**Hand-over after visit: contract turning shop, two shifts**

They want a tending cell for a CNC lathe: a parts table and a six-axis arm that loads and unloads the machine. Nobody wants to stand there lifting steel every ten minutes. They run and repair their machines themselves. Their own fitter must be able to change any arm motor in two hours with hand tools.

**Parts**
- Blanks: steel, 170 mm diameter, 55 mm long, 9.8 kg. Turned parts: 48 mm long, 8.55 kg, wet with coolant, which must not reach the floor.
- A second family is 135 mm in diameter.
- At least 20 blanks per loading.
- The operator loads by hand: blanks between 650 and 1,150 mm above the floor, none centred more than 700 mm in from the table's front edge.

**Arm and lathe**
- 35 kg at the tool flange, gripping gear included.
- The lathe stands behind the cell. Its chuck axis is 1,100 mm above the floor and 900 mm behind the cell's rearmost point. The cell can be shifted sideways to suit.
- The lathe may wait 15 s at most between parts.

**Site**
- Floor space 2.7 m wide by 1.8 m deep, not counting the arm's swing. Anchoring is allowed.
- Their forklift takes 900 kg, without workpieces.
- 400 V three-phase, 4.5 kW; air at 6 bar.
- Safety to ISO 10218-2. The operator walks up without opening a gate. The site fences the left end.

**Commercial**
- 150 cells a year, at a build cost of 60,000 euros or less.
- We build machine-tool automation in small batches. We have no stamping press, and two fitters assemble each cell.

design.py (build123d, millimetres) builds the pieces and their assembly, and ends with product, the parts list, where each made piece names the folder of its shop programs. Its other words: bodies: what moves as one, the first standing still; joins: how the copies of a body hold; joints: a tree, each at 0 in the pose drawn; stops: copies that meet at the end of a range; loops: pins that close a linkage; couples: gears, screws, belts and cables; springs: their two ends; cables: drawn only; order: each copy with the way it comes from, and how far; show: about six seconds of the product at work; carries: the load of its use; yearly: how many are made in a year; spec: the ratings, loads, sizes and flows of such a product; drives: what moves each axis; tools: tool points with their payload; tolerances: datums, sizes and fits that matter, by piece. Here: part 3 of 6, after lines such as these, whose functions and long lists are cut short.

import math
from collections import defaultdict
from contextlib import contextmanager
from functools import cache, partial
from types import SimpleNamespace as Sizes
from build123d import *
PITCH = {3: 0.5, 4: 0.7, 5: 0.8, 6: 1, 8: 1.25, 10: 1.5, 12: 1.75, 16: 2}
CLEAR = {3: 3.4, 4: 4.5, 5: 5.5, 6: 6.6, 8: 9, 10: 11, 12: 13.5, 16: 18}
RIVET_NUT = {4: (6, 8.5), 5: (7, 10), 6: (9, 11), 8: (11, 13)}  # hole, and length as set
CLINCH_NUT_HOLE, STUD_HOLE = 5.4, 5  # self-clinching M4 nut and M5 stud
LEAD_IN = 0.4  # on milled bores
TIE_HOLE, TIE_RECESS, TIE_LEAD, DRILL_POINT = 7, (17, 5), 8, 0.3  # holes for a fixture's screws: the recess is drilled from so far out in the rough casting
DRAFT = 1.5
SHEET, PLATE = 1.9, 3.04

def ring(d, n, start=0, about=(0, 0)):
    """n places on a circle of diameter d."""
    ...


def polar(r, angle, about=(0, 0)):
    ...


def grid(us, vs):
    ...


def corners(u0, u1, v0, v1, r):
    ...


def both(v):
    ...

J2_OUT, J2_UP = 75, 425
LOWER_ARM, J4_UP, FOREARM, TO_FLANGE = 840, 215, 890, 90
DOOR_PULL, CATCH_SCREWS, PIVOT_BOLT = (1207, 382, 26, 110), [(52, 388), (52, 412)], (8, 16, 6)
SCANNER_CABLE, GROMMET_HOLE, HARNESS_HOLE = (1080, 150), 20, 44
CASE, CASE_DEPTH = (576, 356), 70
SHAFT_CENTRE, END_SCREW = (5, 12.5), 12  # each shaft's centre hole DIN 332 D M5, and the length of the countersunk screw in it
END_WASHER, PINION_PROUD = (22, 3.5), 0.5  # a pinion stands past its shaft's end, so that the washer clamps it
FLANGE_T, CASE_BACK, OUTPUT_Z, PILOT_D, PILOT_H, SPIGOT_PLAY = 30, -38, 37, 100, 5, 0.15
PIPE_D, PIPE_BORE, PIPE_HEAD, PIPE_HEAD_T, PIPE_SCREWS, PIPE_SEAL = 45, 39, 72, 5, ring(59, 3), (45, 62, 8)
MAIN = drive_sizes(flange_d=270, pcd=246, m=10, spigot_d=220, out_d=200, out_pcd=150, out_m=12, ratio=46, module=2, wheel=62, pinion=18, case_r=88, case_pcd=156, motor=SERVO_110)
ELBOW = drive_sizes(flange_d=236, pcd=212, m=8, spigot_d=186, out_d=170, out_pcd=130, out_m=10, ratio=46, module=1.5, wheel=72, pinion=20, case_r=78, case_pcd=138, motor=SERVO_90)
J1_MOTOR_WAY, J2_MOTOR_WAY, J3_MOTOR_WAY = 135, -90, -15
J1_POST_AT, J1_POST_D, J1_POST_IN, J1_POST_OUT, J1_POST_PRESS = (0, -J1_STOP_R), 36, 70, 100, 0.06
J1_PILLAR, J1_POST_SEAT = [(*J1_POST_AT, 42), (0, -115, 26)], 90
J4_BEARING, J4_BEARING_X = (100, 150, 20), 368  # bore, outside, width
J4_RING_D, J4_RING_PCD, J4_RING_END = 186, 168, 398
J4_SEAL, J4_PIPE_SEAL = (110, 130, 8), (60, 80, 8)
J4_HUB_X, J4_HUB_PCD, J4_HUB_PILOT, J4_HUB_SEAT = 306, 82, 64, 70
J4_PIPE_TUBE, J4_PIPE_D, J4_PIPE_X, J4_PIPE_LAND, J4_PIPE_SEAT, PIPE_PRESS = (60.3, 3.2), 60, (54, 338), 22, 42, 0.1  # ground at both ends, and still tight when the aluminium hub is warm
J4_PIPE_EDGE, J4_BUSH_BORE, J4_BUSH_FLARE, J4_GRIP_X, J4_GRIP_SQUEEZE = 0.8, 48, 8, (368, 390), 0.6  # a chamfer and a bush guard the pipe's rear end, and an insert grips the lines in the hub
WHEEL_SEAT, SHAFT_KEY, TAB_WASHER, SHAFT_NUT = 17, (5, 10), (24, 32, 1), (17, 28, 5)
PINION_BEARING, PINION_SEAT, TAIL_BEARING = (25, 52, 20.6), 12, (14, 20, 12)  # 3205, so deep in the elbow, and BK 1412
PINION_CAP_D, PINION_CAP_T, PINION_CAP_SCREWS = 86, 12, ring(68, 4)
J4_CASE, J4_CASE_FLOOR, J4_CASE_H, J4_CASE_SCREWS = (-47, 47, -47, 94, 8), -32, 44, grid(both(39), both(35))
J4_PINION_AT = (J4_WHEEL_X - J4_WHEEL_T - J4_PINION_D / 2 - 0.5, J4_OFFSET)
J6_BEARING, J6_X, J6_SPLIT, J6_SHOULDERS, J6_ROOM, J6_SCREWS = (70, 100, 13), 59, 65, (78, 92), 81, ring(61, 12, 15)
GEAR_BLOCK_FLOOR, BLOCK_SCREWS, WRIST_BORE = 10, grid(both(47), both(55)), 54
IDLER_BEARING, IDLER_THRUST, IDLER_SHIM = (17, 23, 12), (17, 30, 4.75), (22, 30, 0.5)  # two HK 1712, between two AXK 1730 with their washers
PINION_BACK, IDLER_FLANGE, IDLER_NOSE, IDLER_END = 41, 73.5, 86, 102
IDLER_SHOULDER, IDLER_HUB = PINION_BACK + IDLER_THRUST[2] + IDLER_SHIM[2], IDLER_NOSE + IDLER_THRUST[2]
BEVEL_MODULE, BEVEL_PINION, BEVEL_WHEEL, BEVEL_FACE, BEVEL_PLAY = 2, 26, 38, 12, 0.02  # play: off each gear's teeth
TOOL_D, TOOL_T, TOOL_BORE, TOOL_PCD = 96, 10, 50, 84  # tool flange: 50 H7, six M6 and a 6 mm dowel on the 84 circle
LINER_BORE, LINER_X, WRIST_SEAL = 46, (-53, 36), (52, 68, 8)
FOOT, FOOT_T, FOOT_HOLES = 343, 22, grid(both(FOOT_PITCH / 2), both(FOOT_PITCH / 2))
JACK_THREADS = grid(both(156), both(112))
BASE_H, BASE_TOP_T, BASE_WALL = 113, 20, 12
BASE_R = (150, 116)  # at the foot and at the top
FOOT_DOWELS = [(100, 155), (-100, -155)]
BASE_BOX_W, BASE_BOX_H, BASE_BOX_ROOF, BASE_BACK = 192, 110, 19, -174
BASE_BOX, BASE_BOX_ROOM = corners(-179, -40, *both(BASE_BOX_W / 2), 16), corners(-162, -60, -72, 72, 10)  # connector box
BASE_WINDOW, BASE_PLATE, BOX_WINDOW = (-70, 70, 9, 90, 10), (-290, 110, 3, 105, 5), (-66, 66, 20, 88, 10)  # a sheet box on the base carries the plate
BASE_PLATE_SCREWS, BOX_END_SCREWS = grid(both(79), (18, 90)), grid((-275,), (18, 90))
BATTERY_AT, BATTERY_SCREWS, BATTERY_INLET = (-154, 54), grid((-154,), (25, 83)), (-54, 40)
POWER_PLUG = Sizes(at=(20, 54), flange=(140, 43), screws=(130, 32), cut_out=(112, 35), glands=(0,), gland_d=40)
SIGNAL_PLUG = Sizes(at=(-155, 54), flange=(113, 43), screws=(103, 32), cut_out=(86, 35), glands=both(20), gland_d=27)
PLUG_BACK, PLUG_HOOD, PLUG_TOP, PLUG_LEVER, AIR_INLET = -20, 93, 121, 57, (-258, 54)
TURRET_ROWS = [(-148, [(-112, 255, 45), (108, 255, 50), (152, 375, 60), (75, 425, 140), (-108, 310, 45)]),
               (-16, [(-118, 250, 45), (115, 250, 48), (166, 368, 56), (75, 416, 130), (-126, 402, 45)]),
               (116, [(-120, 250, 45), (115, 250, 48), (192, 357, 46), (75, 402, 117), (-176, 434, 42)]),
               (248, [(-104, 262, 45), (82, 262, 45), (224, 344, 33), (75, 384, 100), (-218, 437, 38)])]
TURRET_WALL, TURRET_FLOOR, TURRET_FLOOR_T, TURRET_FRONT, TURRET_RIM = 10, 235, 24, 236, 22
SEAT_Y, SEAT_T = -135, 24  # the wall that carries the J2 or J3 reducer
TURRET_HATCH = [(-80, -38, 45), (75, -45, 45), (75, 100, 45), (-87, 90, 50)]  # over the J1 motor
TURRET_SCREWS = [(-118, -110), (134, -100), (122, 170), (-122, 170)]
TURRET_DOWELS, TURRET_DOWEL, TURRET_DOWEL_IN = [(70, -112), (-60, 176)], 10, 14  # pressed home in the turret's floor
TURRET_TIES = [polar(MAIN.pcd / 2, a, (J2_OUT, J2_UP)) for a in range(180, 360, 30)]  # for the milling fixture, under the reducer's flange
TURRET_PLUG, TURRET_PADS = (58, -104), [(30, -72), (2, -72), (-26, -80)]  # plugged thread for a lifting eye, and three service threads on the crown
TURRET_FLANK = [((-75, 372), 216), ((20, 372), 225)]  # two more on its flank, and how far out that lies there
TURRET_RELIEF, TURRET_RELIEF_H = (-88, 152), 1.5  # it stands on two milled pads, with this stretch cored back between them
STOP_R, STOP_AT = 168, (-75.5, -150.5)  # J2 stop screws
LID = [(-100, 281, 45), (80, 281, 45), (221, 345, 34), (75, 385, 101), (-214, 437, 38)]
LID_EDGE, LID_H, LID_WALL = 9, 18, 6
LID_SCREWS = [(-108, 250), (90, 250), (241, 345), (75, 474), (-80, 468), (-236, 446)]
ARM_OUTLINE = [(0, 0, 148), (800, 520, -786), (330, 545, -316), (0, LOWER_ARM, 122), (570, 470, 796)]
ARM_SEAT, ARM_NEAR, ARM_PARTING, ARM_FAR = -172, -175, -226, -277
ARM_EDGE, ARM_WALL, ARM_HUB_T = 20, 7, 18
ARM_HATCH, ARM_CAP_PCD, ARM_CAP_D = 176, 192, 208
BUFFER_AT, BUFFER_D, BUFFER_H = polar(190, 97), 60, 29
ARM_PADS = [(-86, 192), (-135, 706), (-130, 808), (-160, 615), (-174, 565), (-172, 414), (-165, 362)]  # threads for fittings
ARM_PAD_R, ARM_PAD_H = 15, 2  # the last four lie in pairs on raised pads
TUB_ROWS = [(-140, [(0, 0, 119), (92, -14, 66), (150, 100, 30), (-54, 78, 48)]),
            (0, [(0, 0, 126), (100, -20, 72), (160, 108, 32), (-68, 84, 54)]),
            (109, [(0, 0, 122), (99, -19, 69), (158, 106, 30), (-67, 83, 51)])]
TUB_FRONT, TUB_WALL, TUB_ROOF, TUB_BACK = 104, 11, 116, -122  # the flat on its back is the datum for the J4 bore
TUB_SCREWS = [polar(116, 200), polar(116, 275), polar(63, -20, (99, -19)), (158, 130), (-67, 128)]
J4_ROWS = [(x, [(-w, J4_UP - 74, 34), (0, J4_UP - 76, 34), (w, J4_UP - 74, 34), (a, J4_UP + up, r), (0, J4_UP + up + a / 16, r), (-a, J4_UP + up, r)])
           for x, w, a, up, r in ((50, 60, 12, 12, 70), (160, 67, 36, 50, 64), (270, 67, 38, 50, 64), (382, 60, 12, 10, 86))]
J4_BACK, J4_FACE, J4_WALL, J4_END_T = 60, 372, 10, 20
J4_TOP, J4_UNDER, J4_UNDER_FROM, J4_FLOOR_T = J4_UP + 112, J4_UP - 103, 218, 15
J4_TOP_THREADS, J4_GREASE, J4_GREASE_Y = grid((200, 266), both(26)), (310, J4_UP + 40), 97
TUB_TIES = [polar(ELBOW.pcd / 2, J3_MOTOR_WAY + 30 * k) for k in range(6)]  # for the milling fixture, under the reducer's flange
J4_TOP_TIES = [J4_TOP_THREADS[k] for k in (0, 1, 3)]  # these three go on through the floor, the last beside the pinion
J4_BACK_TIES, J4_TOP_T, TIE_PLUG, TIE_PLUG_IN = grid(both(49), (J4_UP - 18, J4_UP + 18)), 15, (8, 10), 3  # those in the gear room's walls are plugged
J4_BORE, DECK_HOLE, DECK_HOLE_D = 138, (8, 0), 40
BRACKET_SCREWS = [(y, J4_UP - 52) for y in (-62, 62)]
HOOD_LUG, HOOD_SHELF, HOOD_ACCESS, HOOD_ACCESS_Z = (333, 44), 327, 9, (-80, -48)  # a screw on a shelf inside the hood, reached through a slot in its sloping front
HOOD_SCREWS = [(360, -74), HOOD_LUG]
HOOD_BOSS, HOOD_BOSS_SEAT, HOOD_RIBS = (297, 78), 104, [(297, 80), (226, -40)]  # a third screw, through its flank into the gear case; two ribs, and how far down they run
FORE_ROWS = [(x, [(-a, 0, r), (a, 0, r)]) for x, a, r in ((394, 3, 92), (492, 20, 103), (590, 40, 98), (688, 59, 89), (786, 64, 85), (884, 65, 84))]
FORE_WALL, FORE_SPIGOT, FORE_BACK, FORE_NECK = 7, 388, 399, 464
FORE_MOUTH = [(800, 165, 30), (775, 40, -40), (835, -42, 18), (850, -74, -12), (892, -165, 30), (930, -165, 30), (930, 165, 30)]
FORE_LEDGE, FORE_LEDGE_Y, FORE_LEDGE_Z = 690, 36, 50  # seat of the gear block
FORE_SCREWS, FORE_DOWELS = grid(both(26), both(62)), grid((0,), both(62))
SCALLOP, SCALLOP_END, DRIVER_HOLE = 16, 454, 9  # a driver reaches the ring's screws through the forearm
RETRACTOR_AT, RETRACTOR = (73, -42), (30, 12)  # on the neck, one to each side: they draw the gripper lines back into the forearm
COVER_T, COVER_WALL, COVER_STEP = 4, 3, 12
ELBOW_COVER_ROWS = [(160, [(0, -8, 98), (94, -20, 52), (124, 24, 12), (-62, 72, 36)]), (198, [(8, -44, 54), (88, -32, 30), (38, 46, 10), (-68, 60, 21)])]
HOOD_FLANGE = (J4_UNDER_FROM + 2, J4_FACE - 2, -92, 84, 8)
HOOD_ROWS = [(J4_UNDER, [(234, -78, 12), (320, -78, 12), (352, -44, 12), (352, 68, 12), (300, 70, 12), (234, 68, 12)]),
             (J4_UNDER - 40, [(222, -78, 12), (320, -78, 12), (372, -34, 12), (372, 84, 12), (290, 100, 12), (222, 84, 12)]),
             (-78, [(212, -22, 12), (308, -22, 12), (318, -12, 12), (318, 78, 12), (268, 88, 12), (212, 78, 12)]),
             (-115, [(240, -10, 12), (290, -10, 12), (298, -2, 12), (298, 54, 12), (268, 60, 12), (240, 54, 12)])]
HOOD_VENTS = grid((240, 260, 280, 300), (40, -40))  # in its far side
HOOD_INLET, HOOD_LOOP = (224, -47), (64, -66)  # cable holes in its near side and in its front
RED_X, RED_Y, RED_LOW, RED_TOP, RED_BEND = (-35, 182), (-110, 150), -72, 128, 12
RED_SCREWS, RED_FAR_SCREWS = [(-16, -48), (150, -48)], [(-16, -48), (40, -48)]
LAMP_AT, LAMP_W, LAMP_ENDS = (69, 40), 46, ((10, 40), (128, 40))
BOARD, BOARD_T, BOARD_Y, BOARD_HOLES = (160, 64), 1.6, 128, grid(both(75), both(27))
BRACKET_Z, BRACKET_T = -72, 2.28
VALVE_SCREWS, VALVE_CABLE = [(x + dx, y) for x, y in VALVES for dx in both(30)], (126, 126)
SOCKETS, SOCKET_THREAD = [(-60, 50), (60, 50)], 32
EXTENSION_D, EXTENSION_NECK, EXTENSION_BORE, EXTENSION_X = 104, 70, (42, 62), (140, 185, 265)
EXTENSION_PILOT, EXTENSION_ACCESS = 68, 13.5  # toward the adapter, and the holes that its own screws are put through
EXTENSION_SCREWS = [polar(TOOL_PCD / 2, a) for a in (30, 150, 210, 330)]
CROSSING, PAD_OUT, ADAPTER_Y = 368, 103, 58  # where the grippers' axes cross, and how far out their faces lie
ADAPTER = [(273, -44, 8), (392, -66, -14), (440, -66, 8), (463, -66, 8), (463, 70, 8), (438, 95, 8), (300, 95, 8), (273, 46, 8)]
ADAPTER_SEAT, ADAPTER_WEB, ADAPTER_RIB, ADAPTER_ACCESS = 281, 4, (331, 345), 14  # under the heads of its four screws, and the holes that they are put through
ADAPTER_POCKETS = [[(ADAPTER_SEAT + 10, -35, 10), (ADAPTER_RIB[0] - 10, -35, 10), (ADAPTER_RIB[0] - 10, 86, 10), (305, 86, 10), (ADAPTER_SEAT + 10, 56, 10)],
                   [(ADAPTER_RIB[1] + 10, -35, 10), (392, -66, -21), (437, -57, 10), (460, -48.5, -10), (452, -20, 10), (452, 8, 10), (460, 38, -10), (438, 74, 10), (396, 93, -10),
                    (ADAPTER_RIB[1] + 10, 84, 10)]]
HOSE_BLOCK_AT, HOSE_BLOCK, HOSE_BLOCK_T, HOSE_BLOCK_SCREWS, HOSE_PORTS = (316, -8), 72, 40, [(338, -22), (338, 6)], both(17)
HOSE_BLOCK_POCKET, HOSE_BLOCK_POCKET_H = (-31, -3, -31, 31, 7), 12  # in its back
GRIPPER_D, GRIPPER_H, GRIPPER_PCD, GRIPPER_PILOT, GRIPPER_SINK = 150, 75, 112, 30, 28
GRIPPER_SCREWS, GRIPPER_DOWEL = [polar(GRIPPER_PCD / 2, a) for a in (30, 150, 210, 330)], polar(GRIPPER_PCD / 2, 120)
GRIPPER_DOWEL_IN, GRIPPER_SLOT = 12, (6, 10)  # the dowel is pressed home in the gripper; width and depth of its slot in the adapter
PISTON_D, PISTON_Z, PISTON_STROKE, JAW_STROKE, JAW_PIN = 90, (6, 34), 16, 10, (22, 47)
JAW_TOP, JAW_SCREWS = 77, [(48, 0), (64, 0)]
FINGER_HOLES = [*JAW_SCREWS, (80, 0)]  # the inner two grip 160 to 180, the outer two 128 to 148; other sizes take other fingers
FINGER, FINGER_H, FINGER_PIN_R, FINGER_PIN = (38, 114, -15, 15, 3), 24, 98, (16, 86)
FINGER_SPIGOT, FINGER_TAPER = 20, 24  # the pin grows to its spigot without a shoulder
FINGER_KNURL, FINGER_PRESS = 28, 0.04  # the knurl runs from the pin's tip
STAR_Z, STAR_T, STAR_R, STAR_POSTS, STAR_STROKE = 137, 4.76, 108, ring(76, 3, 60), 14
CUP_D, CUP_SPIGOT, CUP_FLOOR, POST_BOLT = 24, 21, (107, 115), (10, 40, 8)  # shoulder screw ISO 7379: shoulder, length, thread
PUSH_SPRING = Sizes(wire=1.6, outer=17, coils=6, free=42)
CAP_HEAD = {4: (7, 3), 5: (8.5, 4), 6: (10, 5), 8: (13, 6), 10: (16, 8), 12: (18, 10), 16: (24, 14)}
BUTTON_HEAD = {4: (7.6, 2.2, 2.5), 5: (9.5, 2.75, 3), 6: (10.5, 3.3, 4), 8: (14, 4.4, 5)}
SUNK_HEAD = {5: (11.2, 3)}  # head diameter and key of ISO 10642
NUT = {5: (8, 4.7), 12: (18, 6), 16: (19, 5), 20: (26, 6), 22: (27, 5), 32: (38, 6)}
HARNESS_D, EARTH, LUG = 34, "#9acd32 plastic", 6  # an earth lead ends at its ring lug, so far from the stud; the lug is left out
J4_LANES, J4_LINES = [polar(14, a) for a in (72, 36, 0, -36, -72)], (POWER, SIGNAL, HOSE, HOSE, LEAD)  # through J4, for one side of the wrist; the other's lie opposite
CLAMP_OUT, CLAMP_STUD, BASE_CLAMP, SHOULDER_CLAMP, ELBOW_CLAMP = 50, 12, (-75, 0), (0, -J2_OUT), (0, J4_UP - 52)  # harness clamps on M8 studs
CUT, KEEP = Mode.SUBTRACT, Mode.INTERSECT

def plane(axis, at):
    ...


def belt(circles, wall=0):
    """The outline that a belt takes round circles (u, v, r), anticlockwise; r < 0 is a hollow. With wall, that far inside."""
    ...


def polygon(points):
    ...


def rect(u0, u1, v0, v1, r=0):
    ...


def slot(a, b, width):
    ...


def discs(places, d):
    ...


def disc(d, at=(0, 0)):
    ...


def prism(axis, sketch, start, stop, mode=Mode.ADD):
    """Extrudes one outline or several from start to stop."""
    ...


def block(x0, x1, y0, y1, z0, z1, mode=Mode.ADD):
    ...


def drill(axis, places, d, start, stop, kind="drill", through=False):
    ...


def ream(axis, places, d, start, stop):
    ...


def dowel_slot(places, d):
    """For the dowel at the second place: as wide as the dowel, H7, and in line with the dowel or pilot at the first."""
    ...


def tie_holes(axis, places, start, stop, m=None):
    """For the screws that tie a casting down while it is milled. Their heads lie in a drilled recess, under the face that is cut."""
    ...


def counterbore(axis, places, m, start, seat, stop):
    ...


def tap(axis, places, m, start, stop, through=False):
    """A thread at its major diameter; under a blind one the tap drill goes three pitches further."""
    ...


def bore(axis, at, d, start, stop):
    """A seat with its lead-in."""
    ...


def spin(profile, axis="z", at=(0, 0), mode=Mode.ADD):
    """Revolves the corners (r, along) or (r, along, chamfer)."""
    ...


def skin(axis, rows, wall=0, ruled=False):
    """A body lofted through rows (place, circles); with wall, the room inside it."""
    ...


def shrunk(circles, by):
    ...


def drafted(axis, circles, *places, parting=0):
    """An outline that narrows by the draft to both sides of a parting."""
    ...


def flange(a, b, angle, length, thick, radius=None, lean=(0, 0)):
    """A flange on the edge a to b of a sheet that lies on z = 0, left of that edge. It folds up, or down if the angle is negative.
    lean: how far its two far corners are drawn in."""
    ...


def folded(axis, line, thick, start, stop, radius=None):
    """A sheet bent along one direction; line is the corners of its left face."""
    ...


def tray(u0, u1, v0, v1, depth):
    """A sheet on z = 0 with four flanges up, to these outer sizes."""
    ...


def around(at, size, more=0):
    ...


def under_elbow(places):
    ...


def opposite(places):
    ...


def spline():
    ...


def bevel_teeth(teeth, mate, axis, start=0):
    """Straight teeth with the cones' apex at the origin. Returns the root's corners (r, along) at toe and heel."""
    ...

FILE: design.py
def make_bevel_pinion():
    """In one with the idler's shaft, which is the needle bearings' race and ends in a spline."""
    r, tip = IDLER_BEARING[0] / 2, IDLER_END - 0.5
    with BuildPart() as pinion:
        toe, heel = bevel_teeth(BEVEL_PINION, BEVEL_WHEEL, "y")
        spin([(0, toe[1]), toe, heel, (heel[0] - 2, PINION_BACK), (r, PINION_BACK), (r, IDLER_HUB - 0.5), (0, IDLER_HUB - 0.5)], "y")
        prism("y", spline(), IDLER_HUB - 0.5, tip)
        drill("y", [(0, 0)], 6, tip, tip - 14)
    return pinion.part


def make_bevel_wheel():
    r, liner, seat, shoulder = TOOL_BORE / 2, WRIST_SEAL[0] / 2, J6_BEARING[0] / 2, J6_SHOULDERS[0] / 2
    with BuildPart() as wheel:
        toe, heel = bevel_teeth(BEVEL_WHEEL, BEVEL_PINION, "x", 0.5)
        spin([(liner, toe[1] + 1), toe, heel, (heel[0] - 2, heel[1] + 3), (heel[0] - 2, 45), (shoulder, 50), (shoulder, J6_X), (seat, J6_X), (seat, J6_SPLIT, 0.5), (r, J6_SPLIT), (r, LINER_X[1]), (liner, LINER_X[1])], "x")
        drill("x", J6_SCREWS, 4, J6_SPLIT, J6_SPLIT - 13)
    return wheel.part


# ---------------------------------------------------------------- Cast links
# Each casting is an outer body and a core, both with stock where the piece is machined.
@cache
def base_casting():
    with BuildPart() as outer:
        add(drafted("z", corners(-FOOT / 2, FOOT / 2, -FOOT / 2, FOOT / 2, 24), -3, FOOT_T + 1.5, parting=-3))
        spin([(0, 0), (BASE_R[0] + 14, 0), (BASE_R[0] + 12, FOOT_T), (BASE_R[0], FOOT_T + 10), (BASE_R[1] - 1, BASE_H + 5, 4), (0, BASE_H + 5)])
        add(drafted("z", BASE_BOX, -3, BASE_BOX_H, parting=-3))
        add(drafted("z", J1_PILLAR, -3, J1_POST_SEAT + 2, parting=-3))
    with BuildPart() as core:
        spin([(0, -40), (BASE_R[0] - 6, -40), (BASE_R[0] - 4, -3), (BASE_R[1] - BASE_WALL + 4, BASE_H - BASE_TOP_T - 2, 5), (0, BASE_H - BASE_TOP_T - 2)])
        add(drafted("z", BASE_BOX_ROOM, -40, -3, BASE_BOX_H - BASE_BOX_ROOF, parting=-3))
    return outer.part, core.part

def make_base():
    (outer, core), under = base_casting(), BASE_H - BASE_TOP_T
    with BuildPart() as base:
        add(outer)
        add(core, mode=CUT)
        block(BASE_BACK, FOOT, -FOOT, FOOT, 0, BASE_H, KEEP)
        drill("z", FOOT_HOLES, 32, FOOT_T + 3, FOOT_T)
        drill("z", FOOT_HOLES, CLEAR[16], FOOT_T, 0)
        tap("z", JACK_THREADS, 8, FOOT_T + 1.5, 0, through=True)
        bore("z", (0, 0), PILOT_D, BASE_H, under - 3)
        drill("z", [*MAIN.out_holes, BASE_CLAMP], 22, under - 3, under)
        drill("z", MAIN.out_holes, CLEAR[MAIN.out_m], BASE_H, under)
        prism("x", rect(*BASE_WINDOW), BASE_BACK, BASE_BACK + 18, CUT)
        tap("x", BASE_PLATE_SCREWS, 5, BASE_BACK, BASE_BACK + 10)
        tap("z", BATTERY_SCREWS, 4, BASE_BOX_H, BASE_BOX_H - 9)
        ream("z", FOOT_DOWELS, 12, 0, FOOT_T + 1.5)
        drill("z", [J1_POST_AT], J1_POST_D + 14, J1_POST_SEAT + 2, J1_POST_SEAT)
        bore("z", J1_POST_AT, J1_POST_D, J1_POST_SEAT, J1_POST_SEAT - J1_POST_IN)
        tap("z", [BASE_CLAMP], 8, BASE_H, under, through=True)
    return base.part


@cache
def turret_casting():
    floor = TURRET_FLOOR + TURRET_FLOOR_T
    with BuildPart() as core:
        add(skin("y", TURRET_ROWS, TURRET_WALL))
        block(-300, 300, SEAT_Y + SEAT_T, TURRET_FRONT - 18, floor, 600, KEEP)
        prism("y", belt(LID, TURRET_RIM + 2), TURRET_FRONT - 30, TURRET_FRONT + 10)
        prism("y", belt(TURRET_ROWS[-1][1], -6), TURRET_FRONT + 3, TURRET_FRONT + 50)
        prism("y", disc(MAIN.spigot_d - 8, (J2_OUT, J2_UP)), SEAT_Y + SEAT_T + 5, SEAT_Y - 60)
        prism("z", belt(TURRET_HATCH), floor + 5, TURRET_FLOOR - 10)
        block(-190, 190, *TURRET_RELIEF, TURRET_FLOOR - 50, TURRET_FLOOR + TURRET_RELIEF_H)
    return skin("y", TURRET_ROWS), core.part


def crown(x):
    """The height of the turret's crown beside the J2 reducer."""
    return J2_UP + math.sqrt(136 ** 2 - (x - J2_OUT) ** 2)


def make_turret():
    outer, core = turret_casting()
    axis = (J2_OUT, J2_UP)
    with BuildPart() as turret:
        add(outer)
        block(-300, 300, SEAT_Y, TURRET_FRONT, TURRET_FLOOR, 600, KEEP)
        add(core, mode=CUT)
        bore("y", axis, MAIN.spigot_d, SEAT_Y, SEAT_Y + SEAT_T + 1)
        tap("y", ring(MAIN.pcd, 12, 15, axis), MAIN.m, SEAT_Y, SEAT_Y + 18)
        tie_holes("y", TURRET_TIES, SEAT_Y, SEAT_Y + SEAT_T)
        tap("y", [polar(STOP_R, a, axis) for a in STOP_AT], 16, SEAT_Y, SEAT_Y + 28)
        tap("y", LID_SCREWS, 6, TURRET_FRONT, TURRET_FRONT - 12)
        tap("z", TURRET_SCREWS, 16, TURRET_FLOOR, TURRET_FLOOR + 29)
        ream("z", TURRET_DOWELS, TURRET_DOWEL, TURRET_FLOOR, TURRET_FLOOR + TURRET_DOWEL_IN)
        seat = crown(TURRET_PLUG[0]) - 4
        drill("z", [TURRET_PLUG], 24, seat + 12, seat)
        tap("z", [TURRET_PLUG], 12, seat, seat - 16, through=True)
        for x, y in TURRET_PADS:
            tap("z", [(x, y)], 10, crown(x) + 10, crown(x) - 22, through=True)
        for at, x in TURRET_FLANK:
            tap("x", [at], 12, x + 3, x - 13, through=True)
    return turret.part


@cache
def turret_lid_casting():
    face = TURRET_FRONT
    outer = skin("y", [(face - 2, LID), (face + LID_EDGE, shrunk(LID, 1)), (face + LID_EDGE + 4, shrunk(LID, 5)), (face + LID_H, shrunk(LID, 30))], ruled=True)
    return outer, skin("y", [(face - 22, shrunk(LID, TURRET_RIM + 10)), (face - 2, shrunk(LID, TURRET_RIM)), (face + LID_H - LID_WALL, shrunk(LID, 31))], ruled=True)


def make_turret_lid():
    outer, core = turret_lid_casting()
    with BuildPart() as lid:
        add(outer)
        add(core, mode=CUT)
        block(-300, 300, TURRET_FRONT, 300, 200, 600, KEEP)
        counterbore("y", LID_SCREWS, 6, TURRET_FRONT + LID_H, TURRET_FRONT + 8, TURRET_FRONT)
    return lid.part


def arm_body(wall):
    with BuildPart() as body:
        places = (ARM_FAR + wall, ARM_PARTING, ARM_NEAR - wall)
        add(skin("y", [(y, shrunk(ARM_OUTLINE, abs(y - ARM_PARTING) * math.tan(math.radians(2 * DRAFT)))) for y in places], wall, ruled=True))
        ends = body.faces().filter_by(Plane.XZ)
        fillet([edge for face in ends for edge in face.edges()], ARM_EDGE - wall)
    return body.part


def arm_hubs():
    return ((0, 0), MAIN), ((0, LOWER_ARM), ELBOW)


def arm_clamps():
    """Inside both hubs, between two of their screws."""
    return [(0, MAIN.out_pcd / 2), (0, LOWER_ARM - ELBOW.out_pcd / 2)]


@cache
def lower_arm_casting():
    inside = ARM_SEAT - ARM_HUB_T
    with BuildPart() as outer:
        add(arm_body(0))
        for at, drive in arm_hubs():
            spin([(0, ARM_NEAR - 2), (drive.out_d / 2 + 6, ARM_NEAR - 2), (drive.out_d / 2, ARM_SEAT + 3), (0, ARM_SEAT + 3)], "y", at)
            spin([(0, ARM_FAR + 12), (ARM_CAP_D / 2 + 3, ARM_FAR + 12), (ARM_CAP_D / 2, ARM_FAR - 6), (0, ARM_FAR - 6)], "y", at)
        spin([(0, ARM_NEAR - 2), (BUFFER_D / 2 + 8, ARM_NEAR - 2), (BUFFER_D / 2 + 2, ARM_SEAT + 3), (0, ARM_SEAT + 3)], "y", BUFFER_AT)
        for pair in (ARM_PADS[-4:-2], ARM_PADS[-2:]):
            add(skin("y", [(ARM_NEAR + h, [(*at, ARM_PAD_R - h / 2) for at in pair]) for h in both(ARM_PAD_H)], ruled=True))
    with BuildPart() as core:
        add(arm_body(ARM_WALL))
        for at, drive in arm_hubs():
            spin([(0, ARM_NEAR), (drive.out_d / 2 + 6, ARM_NEAR), (drive.out_d / 2 - 6, inside - 2), (0, inside - 2)], "y", at, CUT)
            spin([(0, ARM_PARTING), (ARM_HATCH / 2 + 1, ARM_PARTING), (ARM_HATCH / 2 - 2, ARM_FAR - 45), (0, ARM_FAR - 45)], "y", at)
        spin([(0, ARM_NEAR), (BUFFER_D / 2, ARM_NEAR), (BUFFER_D / 2 - 10, inside - 2), (0, inside - 2)], "y", BUFFER_AT, CUT)
    return outer.part, core.part


def make_lower_arm():
    outer, core = lower_arm_casting()
    inside, far = ARM_SEAT - ARM_HUB_T, ARM_FAR - 3
    with BuildPart() as arm:
        add(outer)
        add(core, mode=CUT)
        block(-300, 300, far, ARM_SEAT, -200, 1000, KEEP)
        for at, drive in arm_hubs():
            screws = ring(drive.out_pcd, 8, 22.5, at)
            bore("y", at, PILOT_D, ARM_SEAT, inside - 3)
            drill("y", screws, 22, inside - 3, inside)
            drill("y", screws, CLEAR[drive.out_m], ARM_SEAT, inside)
            tap("y", ring(ARM_CAP_PCD, 4, 45, at), 5, far, ARM_FAR + ARM_WALL + 2, through=True)
        drill("y", arm_clamps(), 22, inside - 3, inside)
        tap("y", arm_clamps(), 8, ARM_SEAT, inside, through=True)
        tap("y", [BUFFER_AT], 16, ARM_SEAT, inside - 3, through=True)
        tap("y", ARM_PADS, 8, ARM_NEAR + ARM_PAD_H, ARM_NEAR - ARM_WALL - 1, through=True)
        tap("y", ARM_PADS, 8, ARM_FAR, ARM_FAR + ARM_WALL + 1, through=True)
    return arm.part


@cache
def elbow_casting():
    axis = (0, J4_UP)
    with BuildPart() as outer:
        add(skin("x", J4_ROWS))
        add(drafted("y", corners(J4_BACK - 5, J4_FACE + 5, 0, J4_TOP + 4, 10), -120, 0, 120), mode=KEEP)
        add(skin("y", TUB_ROWS, ruled=True))
    with BuildPart() as tub:
        add(skin("y", TUB_ROWS, TUB_WALL, ruled=True))
        block(-200, 200, SEAT_Y + SEAT_T, 200, -200, TUB_ROOF, KEEP)
        prism("y", disc(ELBOW.spigot_d - 8), SEAT_Y + SEAT_T + 5, SEAT_Y - 45)
        prism("y", tub.faces().sort_by(Axis.Y)[-1].moved(plane("y", TUB_ROWS[-1][0]).location.inverse()), TUB_ROWS[-1][0], TUB_FRONT + 45)
        prism("z", disc(DECK_HOLE_D, DECK_HOLE), TUB_ROOF - 10, J4_UP - 45)
    with BuildPart() as housing:
        add(skin("x", J4_ROWS, J4_WALL))
        block(J4_BACK + J4_END_T, J4_FACE - J4_END_T, -200, 200, J4_UNDER + J4_FLOOR_T, J4_TOP - J4_TOP_T, KEEP)
        prism("x", disc(J4_BORE - 8, axis), J4_FACE - 30, J4_FACE + 55)
        prism("x", disc(J4_PIPE_D - 6, axis), J4_BACK + 30, J4_BACK - 50)
    return outer.part, Compound([*tub.solids(), *housing.solids()])


def make_elbow():
    outer, core = elbow_casting()
    axis = (0, J4_UP)
    with BuildPart() as elbow:
        add(outer)
        add(core, mode=CUT)
        block(TUB_BACK, J4_FACE, SEAT_Y, TUB_FRONT, -200, J4_TOP, KEEP)
        block(J4_BACK - 10, J4_BACK, -120, 120, J4_UP - 72, 400, CUT)
        block(J4_UNDER_FROM, 400, -120, 120, J4_UNDER - 15, J4_UNDER, CUT)
        bore("y", (0, 0), ELBOW.spigot_d, SEAT_Y, SEAT_Y + SEAT_T + 1)
        tap("y", ring(ELBOW.pcd, 12, 15 + J3_MOTOR_WAY), ELBOW.m, SEAT_Y, SEAT_Y + 17)
        tie_holes("y", TUB_TIES, SEAT_Y, SEAT_Y + SEAT_T)
        tap("y", TUB_SCREWS, 5, TUB_FRONT, TUB_FRONT - 12)
        bore("x", axis, J4_BEARING[1] + SPIGOT_PLAY, J4_FACE, J4_BEARING_X)
        drill("x", [axis], J4_BORE, J4_FACE, J4_FACE - J4_END_T - 1)
        tap("x", ring(J4_RING_PCD, 6, 0, axis), 8, J4_FACE, J4_FACE - 15)
        bore("x", axis, J4_PIPE_SEAL[1], J4_BACK, J4_BACK + J4_PIPE_SEAL[2])
        drill("x", [axis], J4_PIPE_D + 3, J4_BACK, J4_BACK + J4_END_T + 1)
        tap("x", BRACKET_SCREWS, 6, J4_BACK, J4_BACK + 12)
        tie_holes("x", J4_BACK_TIES, J4_BACK, J4_BACK + J4_END_T, TIE_PLUG[0])
        tap("z", [at for at in J4_TOP_THREADS if at not in J4_TOP_TIES], TIE_PLUG[0], J4_TOP, J4_TOP - 7)
        tap("z", J4_TOP_TIES, TIE_PLUG[0], J4_TOP + TIE_LEAD, J4_TOP - J4_TOP_T, through=True)
        tap("z", J4_TOP_TIES[:2], TIE_PLUG[0], J4_UNDER - 8, J4_UNDER + J4_FLOOR_T, through=True)
        tie_holes("z", J4_TOP_TIES[2:], J4_UNDER, J4_UNDER + J4_FLOOR_T, TIE_PLUG[0])
        tap("x", [ELBOW_CLAMP], 8, J4_BACK, J4_BACK + CLAMP_STUD)
        bore("z", J4_PINION_AT, PINION_BEARING[1], J4_UNDER, J4_UNDER + PINION_SEAT)
        drill("z", [J4_PINION_AT], PINION_BEARING[1] - 6, J4_UNDER + PINION_SEAT, J4_UNDER + J4_FLOOR_T + 1)
        tap("z", under_elbow(PINION_CAP_SCREWS + J4_CASE_SCREWS), 6, J4_UNDER, J4_UNDER + J4_FLOOR_T, through=True)
        tap("z", HOOD_SCREWS, 5, J4_UNDER, J4_UNDER + 10)
        drill("y", [J4_GREASE], 16, J4_GREASE_Y + 10, J4_GREASE_Y)
        tap("y", [J4_GREASE], 8, J4_GREASE_Y, J4_GREASE_Y - 14, through=True)
    return elbow.part


@cache
def forearm_casting():
    behind = lambda x: skin("z", [(z, corners(300, x + abs(z) * math.tan(math.radians(DRAFT)), -200, 200, 10)) for z in (-110, 0, 110)], ruled=True)
    with BuildPart() as outer:
        add(skin("x", FORE_ROWS))
        add(behind(FORE_BACK - 4.5), mode=CUT)
        prism("x", disc(J4_BEARING[0] + 10), FORE_SPIGOT - 6, FORE_BACK + 5)
        add(behind(FORE_SPIGOT - 4.5), mode=CUT)
    with BuildPart() as core:
        add(skin("x", FORE_ROWS, FORE_WALL))
        block(FORE_NECK, 900, -200, 200, -200, 200, KEEP)
        for s in (-1, 1):
            block(FORE_LEDGE - 20, FORE_LEDGE + 3, -FORE_LEDGE_Y, FORE_LEDGE_Y, s * FORE_LEDGE_Z, s * 120, CUT)
        spin([(0, FORE_SPIGOT - 50), (J4_PIPE_D / 2 - 3, FORE_SPIGOT - 50), (J4_PIPE_D / 2 - 3, FORE_BACK + 14), (62, FORE_BACK + 14, 6), (68, FORE_NECK + 2), (0, FORE_NECK + 2)], "x")
        add(drafted("z", FORE_MOUTH, -110, 0, 110))
    return outer.part, core.part


def make_forearm():
    (outer, core), spigot = forearm_casting(), (J4_BEARING[0] - SPIGOT_PLAY) / 2
    with BuildPart() as forearm:
        add(outer)
        add(core, mode=CUT)
        spin([(0, FORE_SPIGOT - 10), (120, FORE_SPIGOT - 10), (120, FORE_BACK), (spigot, FORE_BACK), (spigot, FORE_SPIGOT, LEAD_IN), (0, FORE_SPIGOT)], "x", mode=CUT)
        bore("x", (0, 0), J4_HUB_PILOT, FORE_SPIGOT, FORE_SPIGOT + 6)
        tap("x", ring(J4_HUB_PCD, 8, 22.5), 8, FORE_SPIGOT, FORE_SPIGOT + 17)
        prism("x", [slot(a, b, SCALLOP) for a, b in zip(ring(J4_RING_PCD, 6), ring(260, 6))], FORE_BACK, SCALLOP_END, CUT)
        drill("x", ring(J4_RING_PCD, 6), DRIVER_HOLE, SCALLOP_END, FORE_NECK + 2)
        for y in (-26, 26, 0):
            drill("x", grid((y,), both(FORE_LEDGE_Z + 5)), 40, FORE_LEDGE + 4, FORE_LEDGE)
        tap("x", FORE_SCREWS, 8, FORE_LEDGE, FORE_LEDGE - 20, through=True)
        ream("x", FORE_DOWELS, 8, FORE_LEDGE, FORE_LEDGE - 20)
        tap("x", opposite([RETRACTOR_AT]), 4, FORE_NECK, FORE_NECK - 10)
    return forearm.part


# ---------------------------------------------------------------- Covers of the arm
def make_arm_cap():
    lip, rim = ARM_HATCH / 2 - 3, ARM_CAP_D / 2 - 1
    with BuildPart() as cap:
        spin([(0, 6), (lip - 18, 6), (lip - 2.4, 0), (lip - 2.2, -4), (lip - 0.2, -4), (lip, 0), (rim, 0), (rim - 0.2, 3, 1), (lip - 2, 3), (lip - 17, 9), (0, 9)])
        drill("z", ring(ARM_CAP_PCD, 4, 45), CLEAR[5], 3, 0)
    return cap.part


def make_elbow_cover():
    rim, top = TUB_ROWS[-1][1], TUB_FRONT + COVER_T
    rows = [(top - 1, shrunk(rim, COVER_STEP)), *ELBOW_COVER_ROWS]
    with BuildPart() as cover:
        add(drafted("y", rim, TUB_FRONT, top, parting=TUB_FRONT))
        add(skin("y", rows, ruled=True))
        add(skin("y", [(TUB_FRONT - 1, shrunk(rim, COVER_STEP - 0.3)), *rows[:-1], (rows[-1][0] - COVER_WALL, rows[-1][1])], COVER_WALL, ruled=True), mode=CUT)
        drill("y", TUB_SCREWS, CLEAR[5], top, TUB_FRONT)
    return cover.part


def make_motor_hood():
    under, case = J4_UNDER - COVER_T, J4_PINION_AT[1] + J4_CASE[3]
    rows = [(under + 1, HOOD_ROWS[0][1]), *HOOD_ROWS[1:]]
    with BuildPart() as ribs:
        add(skin("z", rows, -2, ruled=True))
        prism("y", [rect(x - 2, x + 2, low, under) for x, low in HOOD_RIBS], case, 130, KEEP)
    with BuildPart() as hood:
        prism("z", rect(*HOOD_FLANGE), J4_UNDER, under)
        add(skin("z", rows, ruled=True))
        add(ribs.part)
        add(skin("z", [(J4_UNDER + 1, HOOD_ROWS[0][1]), (under - 1, HOOD_ROWS[0][1]), *HOOD_ROWS[1:-1], (HOOD_ROWS[-1][0] + COVER_WALL, HOOD_ROWS[-1][1])], COVER_WALL, ruled=True), mode=CUT)
        prism("z", rect(HOOD_SHELF, *HOOD_FLANGE[1:]), J4_UNDER, under)
        prism("y", disc(14, HOOD_BOSS), case, HOOD_BOSS_SEAT + 3)
        counterbore("y", [HOOD_BOSS], 5, 130, HOOD_BOSS_SEAT, case)
        prism("x", slot(*grid([HOOD_LUG[1]], HOOD_ACCESS_Z), HOOD_ACCESS), HOOD_LUG[0] - 20, HOOD_LUG[0] + 20, CUT)
        drill("z", HOOD_SCREWS, CLEAR[5], J4_UNDER, under)
        drill("y", HOOD_VENTS, 10, -100, -25)
        drill("y", [HOOD_INLET], 18, 70, 120)
        drill("x", [HOOD_LOOP], 14, 300, 380)
    return hood.part


def make_red_cover():
    with BuildPart() as cover:
        folded("x", [(RED_Y[0], RED_LOW), (RED_Y[0], RED_TOP), (RED_Y[1], RED_TOP), (RED_Y[1], RED_LOW)], SHEET, *RED_X, radius=RED_BEND)
        fillet(cover.edges().filter_by(Axis.Y).group_by(Axis.Z)[0].group_by(Axis.X)[0], 20)
        prism("y", slot(*LAMP_ENDS, LAMP_W + 0.6), RED_Y[1], RED_Y[1] - SHEET, CUT)
        drill("y", RED_SCREWS, CLEAR[5], RED_Y[1], RED_Y[1] - SHEET)
        drill("y", RED_FAR_SCREWS, CLEAR[5], RED_Y[0], RED_Y[0] + SHEET)
    return cover.part


def make_valve_bracket():
    """Lies on z = 0 of its own frame, at BRACKET_Z in the forearm's."""
    t, bend = BRACKET_T, 2 * BRACKET_T
    x0, x1, y0, y1, nose = RED_X[0] + bend, J4_BACK - bend, RED_Y[0] + SHEET + bend, RED_Y[1] - SHEET - bend, RED_X[1] - 14
    up = lambda places: [(u, z - BRACKET_Z) for u, z in places]
    with BuildPart() as bracket:
        prism("z", polygon([(x0, y0), (x1, y0), (x1, 110), (nose, 110), (nose, y1), (x0, y1)]), 0, t)
        flange((nose, y1), (x0, y1), 90, 38, t)
        flange((x0, y0), (x1, y0), 90, 38, t)
        flange((x1, -76), (x1, 76), 90, 30, t)
        flange((x0, y1 - 1), (x0, y0 + 1), 90, RED_TOP - BRACKET_Z - 20, t)
        drill("z", [DECK_HOLE], HARNESS_HOLE, 0, t)
        drill("z", [VALVE_CABLE], GROMMET_HOLE, 0, t)
        drill("z", VALVE_SCREWS, CLINCH_NUT_HOLE, t, 0)
        drill("y", up(RED_SCREWS), RIVET_NUT[5][0], y1 + bend, y1 + t)
        drill("y", up(RED_FAR_SCREWS), RIVET_NUT[5][0], y0 - bend, y0 - t)
        screws_at = up((y, z - J4_UP) for y, z in BRACKET_SCREWS)
        drill("x", screws_at, CLEAR[6], J4_BACK, J4_BACK - t)
        drill("x", up([(ELBOW_CLAMP[0], ELBOW_CLAMP[1] - J4_UP)]), CLEAR[8], J4_BACK, J4_BACK - t)
        drill("x", screws_at, 8, RED_X[0], RED_X[0] + t)  # for the driver
        drill("x", up(SOCKETS), SOCKET_THREAD + 0.5, RED_X[0], RED_X[0] + t)
    return bracket.part


def make_lamp_lens():
    inside = RED_Y[1] - SHEET
    posts = [(LAMP_AT[0] + u, LAMP_AT[1] + v) for u, v in BOARD_HOLES]
    with BuildPart() as lens:
        prism("y", slot(*LAMP_ENDS, LAMP_W), inside, RED_Y[1] + 2)
        fillet(lens.edges().group_by(Axis.Y)[-1], 1.5)
        prism("y", rect(LAMP_AT[0] - 88, LAMP_AT[0] + 88, LAMP_AT[1] - 34, LAMP_AT[1] + 34, 8), inside, inside - 2)
        prism("y", slot(*LAMP_ENDS, LAMP_W - 6), inside - 2, RED_Y[1], CUT)
        prism("y", discs(posts, 8), inside - 2, BOARD_Y)
        drill("y", posts, 2.3, BOARD_Y, BOARD_Y + 10)
    return lens.part


def make_lamp_board():
    with BuildPart() as board:
        with BuildSketch():
            RectangleRounded(*BOARD, 3)
            with Locations(*BOARD_HOLES):
                Circle(1.6, mode=CUT)
        extrude(amount=BOARD_T)
    return board.part


def plug_screws(plug):
    u0, u1, v0, v1 = around(plug.at, plug.screws)
    return grid((u0, u1), (v0, v1))


def make_connector_box():
    u0, u1, v0, v1, _ = BASE_PLATE
    with BuildPart() as box:
        tray(u0, u1, v0, v1, CASE_DEPTH + SHEET - 0.3)
        prism("z", rect(*BOX_WINDOW), 0, SHEET, CUT)
        drill("z", BASE_PLATE_SCREWS + BOX_END_SCREWS, CLEAR[5], 0, SHEET)
        drill("y", [BATTERY_INLET], GROMMET_HOLE, v1, v1 - SHEET)
    return box.part


def make_connector_plate():
    with BuildPart() as plate:
        prism("z", rect(*BASE_PLATE), 0, PLATE)
        drill("z", BASE_PLATE_SCREWS + BOX_END_SCREWS, CLEAR[5], 0, PLATE)
        drill("z", [AIR_INLET], 16.5, 0, PLATE)
        for plug in (POWER_PLUG, SIGNAL_PLUG):
            prism("z", rect(*around(plug.at, plug.cut_out), 2), 0, PLATE, CUT)
            tap("z", plug_screws(plug), 4, PLATE, 0, through=True)
    return plate.part


# ---------------------------------------------------------------- Double gripper
def make_extension():
    neck, body, front = EXTENSION_X
    r, pilot, nose, narrow, wide = (d / 2 for d in (EXTENSION_D, TOOL_BORE - 0.04, EXTENSION_PILOT - 0.04, *EXTENSION_BORE))
    with BuildPart() as part:
        spin([(narrow, TO_FLANGE - 4, 0.5), (pilot, TO_FLANGE - 4, 0.5), (pilot, TO_FLANGE), (r, TO_FLANGE, 1), (r, neck), (EXTENSION_NECK / 2, neck), (EXTENSION_NECK / 2, body), (r, body), (r, front, 1),
              (nose, front), (nose, front + 4, 0.5), (wide, front + 4, 0.5), (wide, neck - 20), (narrow, neck - 30)], "x")
        drill("x", ring(TOOL_PCD, 6), CLEAR[6], TO_FLANGE, neck)
        drill("x", ring(TOOL_PCD, 6), EXTENSION_ACCESS, front, body)
        ream("x", [polar(TOOL_PCD / 2, 90)], 6, TO_FLANGE, TO_FLANGE + 12)
        tap("x", EXTENSION_SCREWS, 8, front, front - 18)
    return part.part


def gripper_pads():
    """By the axis that each looks along: its level, and where a place on the gripper's foot lies on it."""
    return {"x": (CROSSING + PAD_OUT, lambda u, v: (v, -u)), "z": (PAD_OUT, lambda u, v: (CROSSING + v, -u))}


def gripper_slot(seen):
    return dowel_slot([seen(0, 0), seen(*GRIPPER_DOWEL)], GRIPPER_SLOT[0])


def make_gripper_adapter():
    root, front = EXTENSION_X[-1], CROSSING + PAD_OUT
    with BuildPart() as adapter:
        prism("y", belt(ADAPTER), -ADAPTER_Y, ADAPTER_Y)
        for s in (-1, 1):
            prism("y", [belt(pocket) for pocket in ADAPTER_POCKETS], s * ADAPTER_Y, s * ADAPTER_WEB / 2, CUT)
            tap("y", [(x, s * z) for x, z in HOSE_BLOCK_SCREWS], 6, s * ADAPTER_Y, s * (ADAPTER_Y - 11))
        bore("x", (0, 0), EXTENSION_PILOT, root, root + 5)
        drill("x", EXTENSION_SCREWS, CLEAR[8], root, ADAPTER_SEAT)
        drill("x", EXTENSION_SCREWS, ADAPTER_ACCESS, front, front - 22)
        drill("x", EXTENSION_SCREWS, ADAPTER_ACCESS, *ADAPTER_RIB[::-1])
        for axis, (face, seen) in gripper_pads().items():
            bore(axis, seen(0, 0), GRIPPER_PILOT, face, face - 5)
            tap(axis, [seen(*at) for at in GRIPPER_SCREWS], 8, face, face - 15)
            prism(axis, gripper_slot(seen), face, face - GRIPPER_SLOT[1], CUT)
    return adapter.part


def hose_block_screws():
    """The adapter's two threads, seen from the block, which lies at 45 degrees."""
    return [tuple(Vector(x - HOSE_BLOCK_AT[0], z - HOSE_BLOCK_AT[1]).rotate(Axis.Z, -45))[:2] for x, z in HOSE_BLOCK_SCREWS]

def make_hose_block():
    half, ports = HOSE_BLOCK / 2, [(HOSE_BLOCK_T / 2, z) for z in HOSE_PORTS]
    with BuildPart() as part:
        prism("y", rect(-half, half, -half, half, 4), 0, HOSE_BLOCK_T)
        prism("y", rect(*HOSE_BLOCK_POCKET), 0, HOSE_BLOCK_POCKET_H, CUT)
        counterbore("y", hose_block_screws(), 6, HOSE_BLOCK_T, HOSE_BLOCK_T - 9, 0)
        tap("x", ports, 10, -half, 10 - half)
        drill("x", ports, 6.6, 10 - half, half)
        tap("x", [(HOSE_BLOCK_T / 2, z) for z in both(28)], 4, half, half - 8)
    return part.part


def make_check_valve():
    half = HOSE_BLOCK / 2
    with BuildPart() as valve:
        prism("x", rect(6, HOSE_BLOCK_T - 2, -half, half, 2), half, half + 30)
        counterbore("x", [(HOSE_BLOCK_T / 2, z) for z in both(28)], 4, half + 30, half + 24, half)
        drill("x", [(HOSE_BLOCK_T / 2, z) for z in HOSE_PORTS], 5, half, half + 30)
        prism("y", disc(9, (half + 15, 0)), HOSE_BLOCK_T - 2, HOSE_BLOCK_T + 1)
    return valve.part


def make_hose_fitting():
    with BuildPart() as fitting:
        spin([(3, -8), (5, -8, 0.6), (5, 0), (9, 0), (9, 7), (7.5, 7), (7.5, 16, 1), (3, 16)])
    return fitting.part


def thrice(shape):
    return [shape.rotate(Axis.Z, k * 120) for k in range(3)]


def make_gripper_body():
    r, (low, high), guide = GRIPPER_D / 2, PISTON_Z, JAW_PIN[1] - 5
    with BuildPart() as guides:
        block(0, 20, -10.1, 10.1, guide - 0.1, guide + 10.1)
        block(18, r + 1, -15.1, 15.1, guide - 0.1, guide + 10.1)
        block(21, r + 1, -10.1, 10.1, guide, GRIPPER_H)
        block(0, 28.5, -4.1, 4.1, high, GRIPPER_H - 5)
    with BuildPart() as body:
        spin([(0, -4), (GRIPPER_PILOT / 2, -4, 0.5), (GRIPPER_PILOT / 2, 0), (r, 0, 1), (r, 30), (r - 1, 30), (r - 1, 32), (r, 32), (r, GRIPPER_H, 3), (0, GRIPPER_H)])
        drill("z", [(0, 0)], PISTON_D, low, high)
        drill("z", [(0, 0)], 14.1, high, GRIPPER_H - 5)
        add(thrice(guides.part), mode=CUT)
        counterbore("z", GRIPPER_SCREWS, 8, GRIPPER_H, GRIPPER_H - GRIPPER_SINK, 0)
        drill("z", [GRIPPER_DOWEL], GRIPPER_SLOT[0], 0, GRIPPER_DOWEL_IN)
        drill("z", STAR_POSTS, POST_BOLT[2], GRIPPER_H, GRIPPER_H - 15)
    return body.part


def make_gripper_piston():
    """Piston and wedge, at the top of their stroke with the jaws open."""
    (r, z), top = JAW_PIN, PISTON_Z[1]
    with BuildPart() as fin:
        block(0, 28, -4, 4, top, GRIPPER_H - 6)
        prism("y", slot((r, z), (r - JAW_STROKE, z + PISTON_STROKE), 6.1), -4, 4, CUT)
    with BuildPart() as piston:
        spin([(0, PISTON_Z[0] + PISTON_STROKE), (PISTON_D / 2 - 0.05, PISTON_Z[0] + PISTON_STROKE), (PISTON_D / 2 - 0.05, top), (7, top), (7, GRIPPER_H - 6), (0, GRIPPER_H - 6)])
        add(thrice(fin.part))
    return piston.part


def make_gripper_jaw():
    (r, z), outer = JAW_PIN, GRIPPER_D / 2 + 3
    with BuildPart() as jaw:
        block(r - 5, outer, -10, 10, z - 5, z + 5)
        block(30, outer, -15, 15, z - 5, z + 5)
        block(32, outer, -10, 10, z, JAW_TOP)
        block(0, 39, -4.1, 4.1, 0, GRIPPER_H - 5, CUT)
        prism("y", disc(6, JAW_PIN), -5, 5)
        drill("z", JAW_SCREWS, 6, JAW_TOP, JAW_TOP - 14)
    return jaw.part


def make_jaw_sensor():
    with BuildPart() as sensor:
        prism("z", rect(GRIPPER_D / 2, GRIPPER_D / 2 + 6, -4, 4, 1), 34, 66)
    return sensor.part


def make_finger():
    top = JAW_TOP + FINGER_H
    with BuildPart() as finger:
        prism("z", rect(*FINGER), JAW_TOP, top)
        counterbore("z", FINGER_HOLES, 6, top, top - 9, JAW_TOP)
        ream("z", [(FINGER_PIN_R, 0)], FINGER_SPIGOT, top, JAW_TOP)
    return finger.part


def make_finger_pin():
    (d, length), spigot = FINGER_PIN, (FINGER_SPIGOT + FINGER_PRESS) / 2
    with BuildPart() as pin:
        spin([(0, -FINGER_H), (spigot, -FINGER_H, 0.8), (spigot, 0), (d / 2, FINGER_TAPER), (d / 2, length, 2), (0, length)])
    return pin.part


def make_pusher_star():
    arms = [c for a in (60, 180, 300) for c in ((*polar(STAR_R - 10, a), 10), (*polar(110, a + 60), -80))]
    with BuildPart() as star:
        prism("z", belt(arms), STAR_Z, STAR_Z + STAR_T)
        ream("z", STAR_POSTS, CUP_SPIGOT, STAR_Z, STAR_Z + STAR_T)
    return star.part


def make_pusher_cup():
    (low, high), skirt, top = CUP_FLOOR, GRIPPER_H + STAR_STROKE, STAR_Z + STAR_T - 0.3
    guide, spigot = POST_BOLT[0] / 2 + 0.1, CUP_SPIGOT / 2 - 0.02
    with BuildPart() as cup:
        spin([(9.5, skirt), (CUP_D / 2, skirt, 0.4), (CUP_D / 2, STAR_Z), (spigot, STAR_Z), (spigot, top, 0.4), (8.5, top), (8.5, high), (guide, high), (guide, low), (9.5, low)])
    return cup.part


def make_pusher_spring():
    with BuildPart() as spring:
        prism("z", disc(PUSH_SPRING.outer), 0, CUP_FLOOR[0] - GRIPPER_H)
        drill("z", [(0, 0)], PUSH_SPRING.outer - 2 * PUSH_SPRING.wire, 0, CUP_FLOOR[0] - GRIPPER_H)
    return spring.part


# ---------------------------------------------------------------- Bought parts
def hexagon(flats):
    return polygon(ring(flats / math.cos(math.pi / 6), 6))


def make_screw(m, length):
    head, key = CAP_HEAD[m]
    with BuildPart() as screw:
        spin([(0, -length), (m / 2, -length, PITCH[m] / 2), (m / 2, 0), (head / 2, 0), (head / 2, m, m / 10), (0, m)])
        prism("z", hexagon(key), m, 0.45 * m, CUT)
    return screw.part


def make_button_screw(m, length):
    head, high, key = BUTTON_HEAD[m]
    with BuildPart() as screw:
        spin([(0, -length), (m / 2, -length, PITCH[m] / 2), (m / 2, 0), (head / 2, 0), (head / 2, 0.15 * high), (0.4 * head, 0.65 * high), (0.26 * head, high), (0, high)])
        prism("z", hexagon(key), high, 0.35 * high, CUT)
    return screw.part


def make_sunk_screw(m, length):
    head, key = SUNK_HEAD[m]
    with BuildPart() as screw:
        spin([(0, -length), (m / 2, -length, 0.5), (m / 2, (m - head) / 2), (head / 2, 0), (0, 0)])
        prism("z", hexagon(key), 0, -0.45 * m, CUT)
    return screw.part


def make_tapping_screw():
    with BuildPart() as screw:
        spin([(0, -9.5), (0.3, -9.5), (1.45, -7.2), (1.45, 0), (2.75, 0), (2.75, 2.4, 0.9), (0, 2.4)])
    return screw.part


def make_dowel(d, length):
    with BuildPart() as pin:
        spin([(0, 0), (d / 2, 0, d / 10), (d / 2, length, d / 10), (0, length)])
    return pin.part


def shoulder_screw(d, length, m):
    """ISO 7379; its shoulder stands on z = 0."""
    with BuildPart() as screw:
        spin([(0, -m - 5), (m / 2, -m - 5, 0.5), (m / 2, 0), (d / 2, 0), (d / 2, length), (0.8 * d, length), (0.8 * d, length + 0.7 * d, 0.5), (0, length + 0.7 * d)])
        prism("z", hexagon(d / 2), length + 0.7 * d, length + 0.3 * d, CUT)
    return screw.part


def make_pivot_bolt():
    return shoulder_screw(*PIVOT_BOLT)


def make_pusher_bolt():
    return shoulder_screw(*POST_BOLT)


def nut(m):
    flats, high = NUT[m]
    with BuildPart() as part:
        prism("z", hexagon(flats), 0, high)
        drill("z", [(0, 0)], m, 0, high)
    return part.part


def make_screen_nut():
    return nut(5)


def make_earth_nut():
    return nut(5)


def make_saddle_nut():
    return nut(5)


def make_foot_nut():
    return nut(12)


def lock_nut(thread, d, high):
    with BuildPart() as part:
        spin([(thread / 2, 0), (d / 2, 0, 0.5), (d / 2, high - 1.5), (d / 2 - 3, high), (thread / 2, high)])
        prism("z", [Rot(0, 0, a) * rect(d / 2 - 2, d / 2, -2, 2) for a in range(0, 360, 90)], 0, high, CUT)
    return part.part


def make_tab_washer():
    """Its tongue lies in the key's slot, and one tab is bent into a slot of the nut."""
    (d, over, thick), slot_r = TAB_WASHER, SHAFT_NUT[1] / 2 - 1.8
    with BuildPart() as washer:
        prism("z", disc(d), 0, thick)
        drill("z", [(0, 0)], WHEEL_SEAT + 0.1, 0, thick)
        prism("z", [Rot(0, 0, 180 + k * 360 / 11) * rect(d / 2 - 1, over / 2 if k else slot_r + thick, *both(1.75)) for k in range(11)], 0, thick)
        block(-slot_r - thick, -slot_r, *both(1.75), 0, 4.5)
        block(WHEEL_SEAT / 2 - 1.4, WHEEL_SEAT / 2 + 1, -2, 2, 0, thick)
    return washer.part


def rivet_nut(m):
    """Flush with z = 0, threaded at its far end. Without the collar that setting raises behind the wall"""
    hole, length = RIVET_NUT[m]
    with BuildPart() as part:
        spin([(m / 2 + 0.25, 0), (hole / 2, 0), (hole / 2, -length, 0.4), (m / 2, -length), (m / 2, m + 0.5 - length), (m / 2 + 0.25, m + 0.5 - length)])
    return part.part


def make_clinch_nut():
    with BuildPart() as part:
        spin([(2, -0.9), (CLINCH_NUT_HOLE / 2, -0.9), (CLINCH_NUT_HOLE / 2, 0), (3.95, 0), (3.95, 2), (2, 2)])
    return part.part


def make_panel_nut():
    return nut(22)


def make_socket_nut():
    return nut(SOCKET_THREAD)


def sleeve(bore_d, outer, length):
    with BuildPart() as part:
        spin([(bore_d / 2, 0), (outer / 2, 0), (outer / 2, length), (bore_d / 2, length)])
    return part.part


def make_idler_washer():
    return sleeve(6.6, 22, 2)


def make_end_washer():
    (d, thick), hole, sink = END_WASHER, CLEAR[SHAFT_CENTRE[0]] / 2, SUNK_HEAD[SHAFT_CENTRE[0]][0] / 2
    with BuildPart() as washer:
        spin([(hole, 0), (d / 2, 0), (d / 2, thick, 0.5), (sink, thick), (hole, thick - sink + hole)])
    return washer.part


def needle_bearing(d, big, width):
    return sleeve(d + 0.04, big, width)


def make_tail_bearing():
    """Closed at z = 0."""
    d, big, width = TAIL_BEARING
    with BuildPart() as cup:
        spin([(0, 0), (big / 2, 0, 0.5), (big / 2, width), (d / 2 + 0.02, width), (d / 2 + 0.02, 1), (0, 1)])
    return cup.part


def thrust_bearing(d, big, width):
    """Cage and washers as one ring"""
    return sleeve(d + 0.04, big, width - 0.03)


def make_harness_bush():
    """Slit along its length; it guards the edge of a cable pipe's head, and the harness turns freely in it."""
    r, inner = PIPE_BORE / 2, HARNESS_D / 2 + 1
    with BuildPart() as part:
        spin([(inner, -18), (r, -18, 0.5), (r, 0), (r + 3, 0), (r + 3, 3), (inner, 3, 0.6)])
        block(0, r + 3, -0.3, 0.3, -18, 3, CUT)
    return part.part


def make_j4_bush():
    (d, wall), back, inner = J4_PIPE_TUBE, J4_PIPE_X[0], J4_BUSH_BORE / 2
    seat, rim, mouth = d / 2 - wall, inner + J4_BUSH_FLARE + 1, back - J4_BUSH_FLARE - 1
    with BuildPart() as bush:
        spin([(inner, mouth), (rim, mouth), (rim, back), (seat, back), (seat, back + 20, 0.5), (inner, back + 20, 1)], "x")
        fillet(bush.edges().filter_by(GeomType.CIRCLE).group_by(Axis.X)[0].sort_by(SortBy.RADIUS)[0], J4_BUSH_FLARE)
    return bush.part


def make_line_grip():
    """The hub's bore squeezes it onto the lines. Without the slits from its rim to each hole"""
    r = (WRIST_BORE + J4_GRIP_SQUEEZE) / 2
    with BuildPart() as grip:
        spin([(0, J4_GRIP_X[0]), (r, J4_GRIP_X[0], 1), (r, J4_GRIP_X[1], 1), (0, J4_GRIP_X[1])], "x")
        for at, d in zip(J4_LANES, J4_LINES):
            drill("x", opposite([at]), d, *J4_GRIP_X)
    return grip.part


def make_harness_clamp():
    """On its stud at z = 0; the harness runs along y. Both halves, lining and screws as one"""
    r = HARNESS_D / 2 + 6
    with BuildPart() as clamp:
        spin([(0, -CLAMP_STUD), (4, -CLAMP_STUD, 0.6), (4, 0), (0, 0)])
        prism("z", hexagon(13), 0, CLAMP_OUT - r + 3)
        prism("y", disc(2 * r, (0, CLAMP_OUT)), -10, 10)
        block(*both(r + 9), -7, 7, CLAMP_OUT - 4, CLAMP_OUT + 4)
        drill("y", [(0, CLAMP_OUT)], HARNESS_D, -10, 10)
    return clamp.part
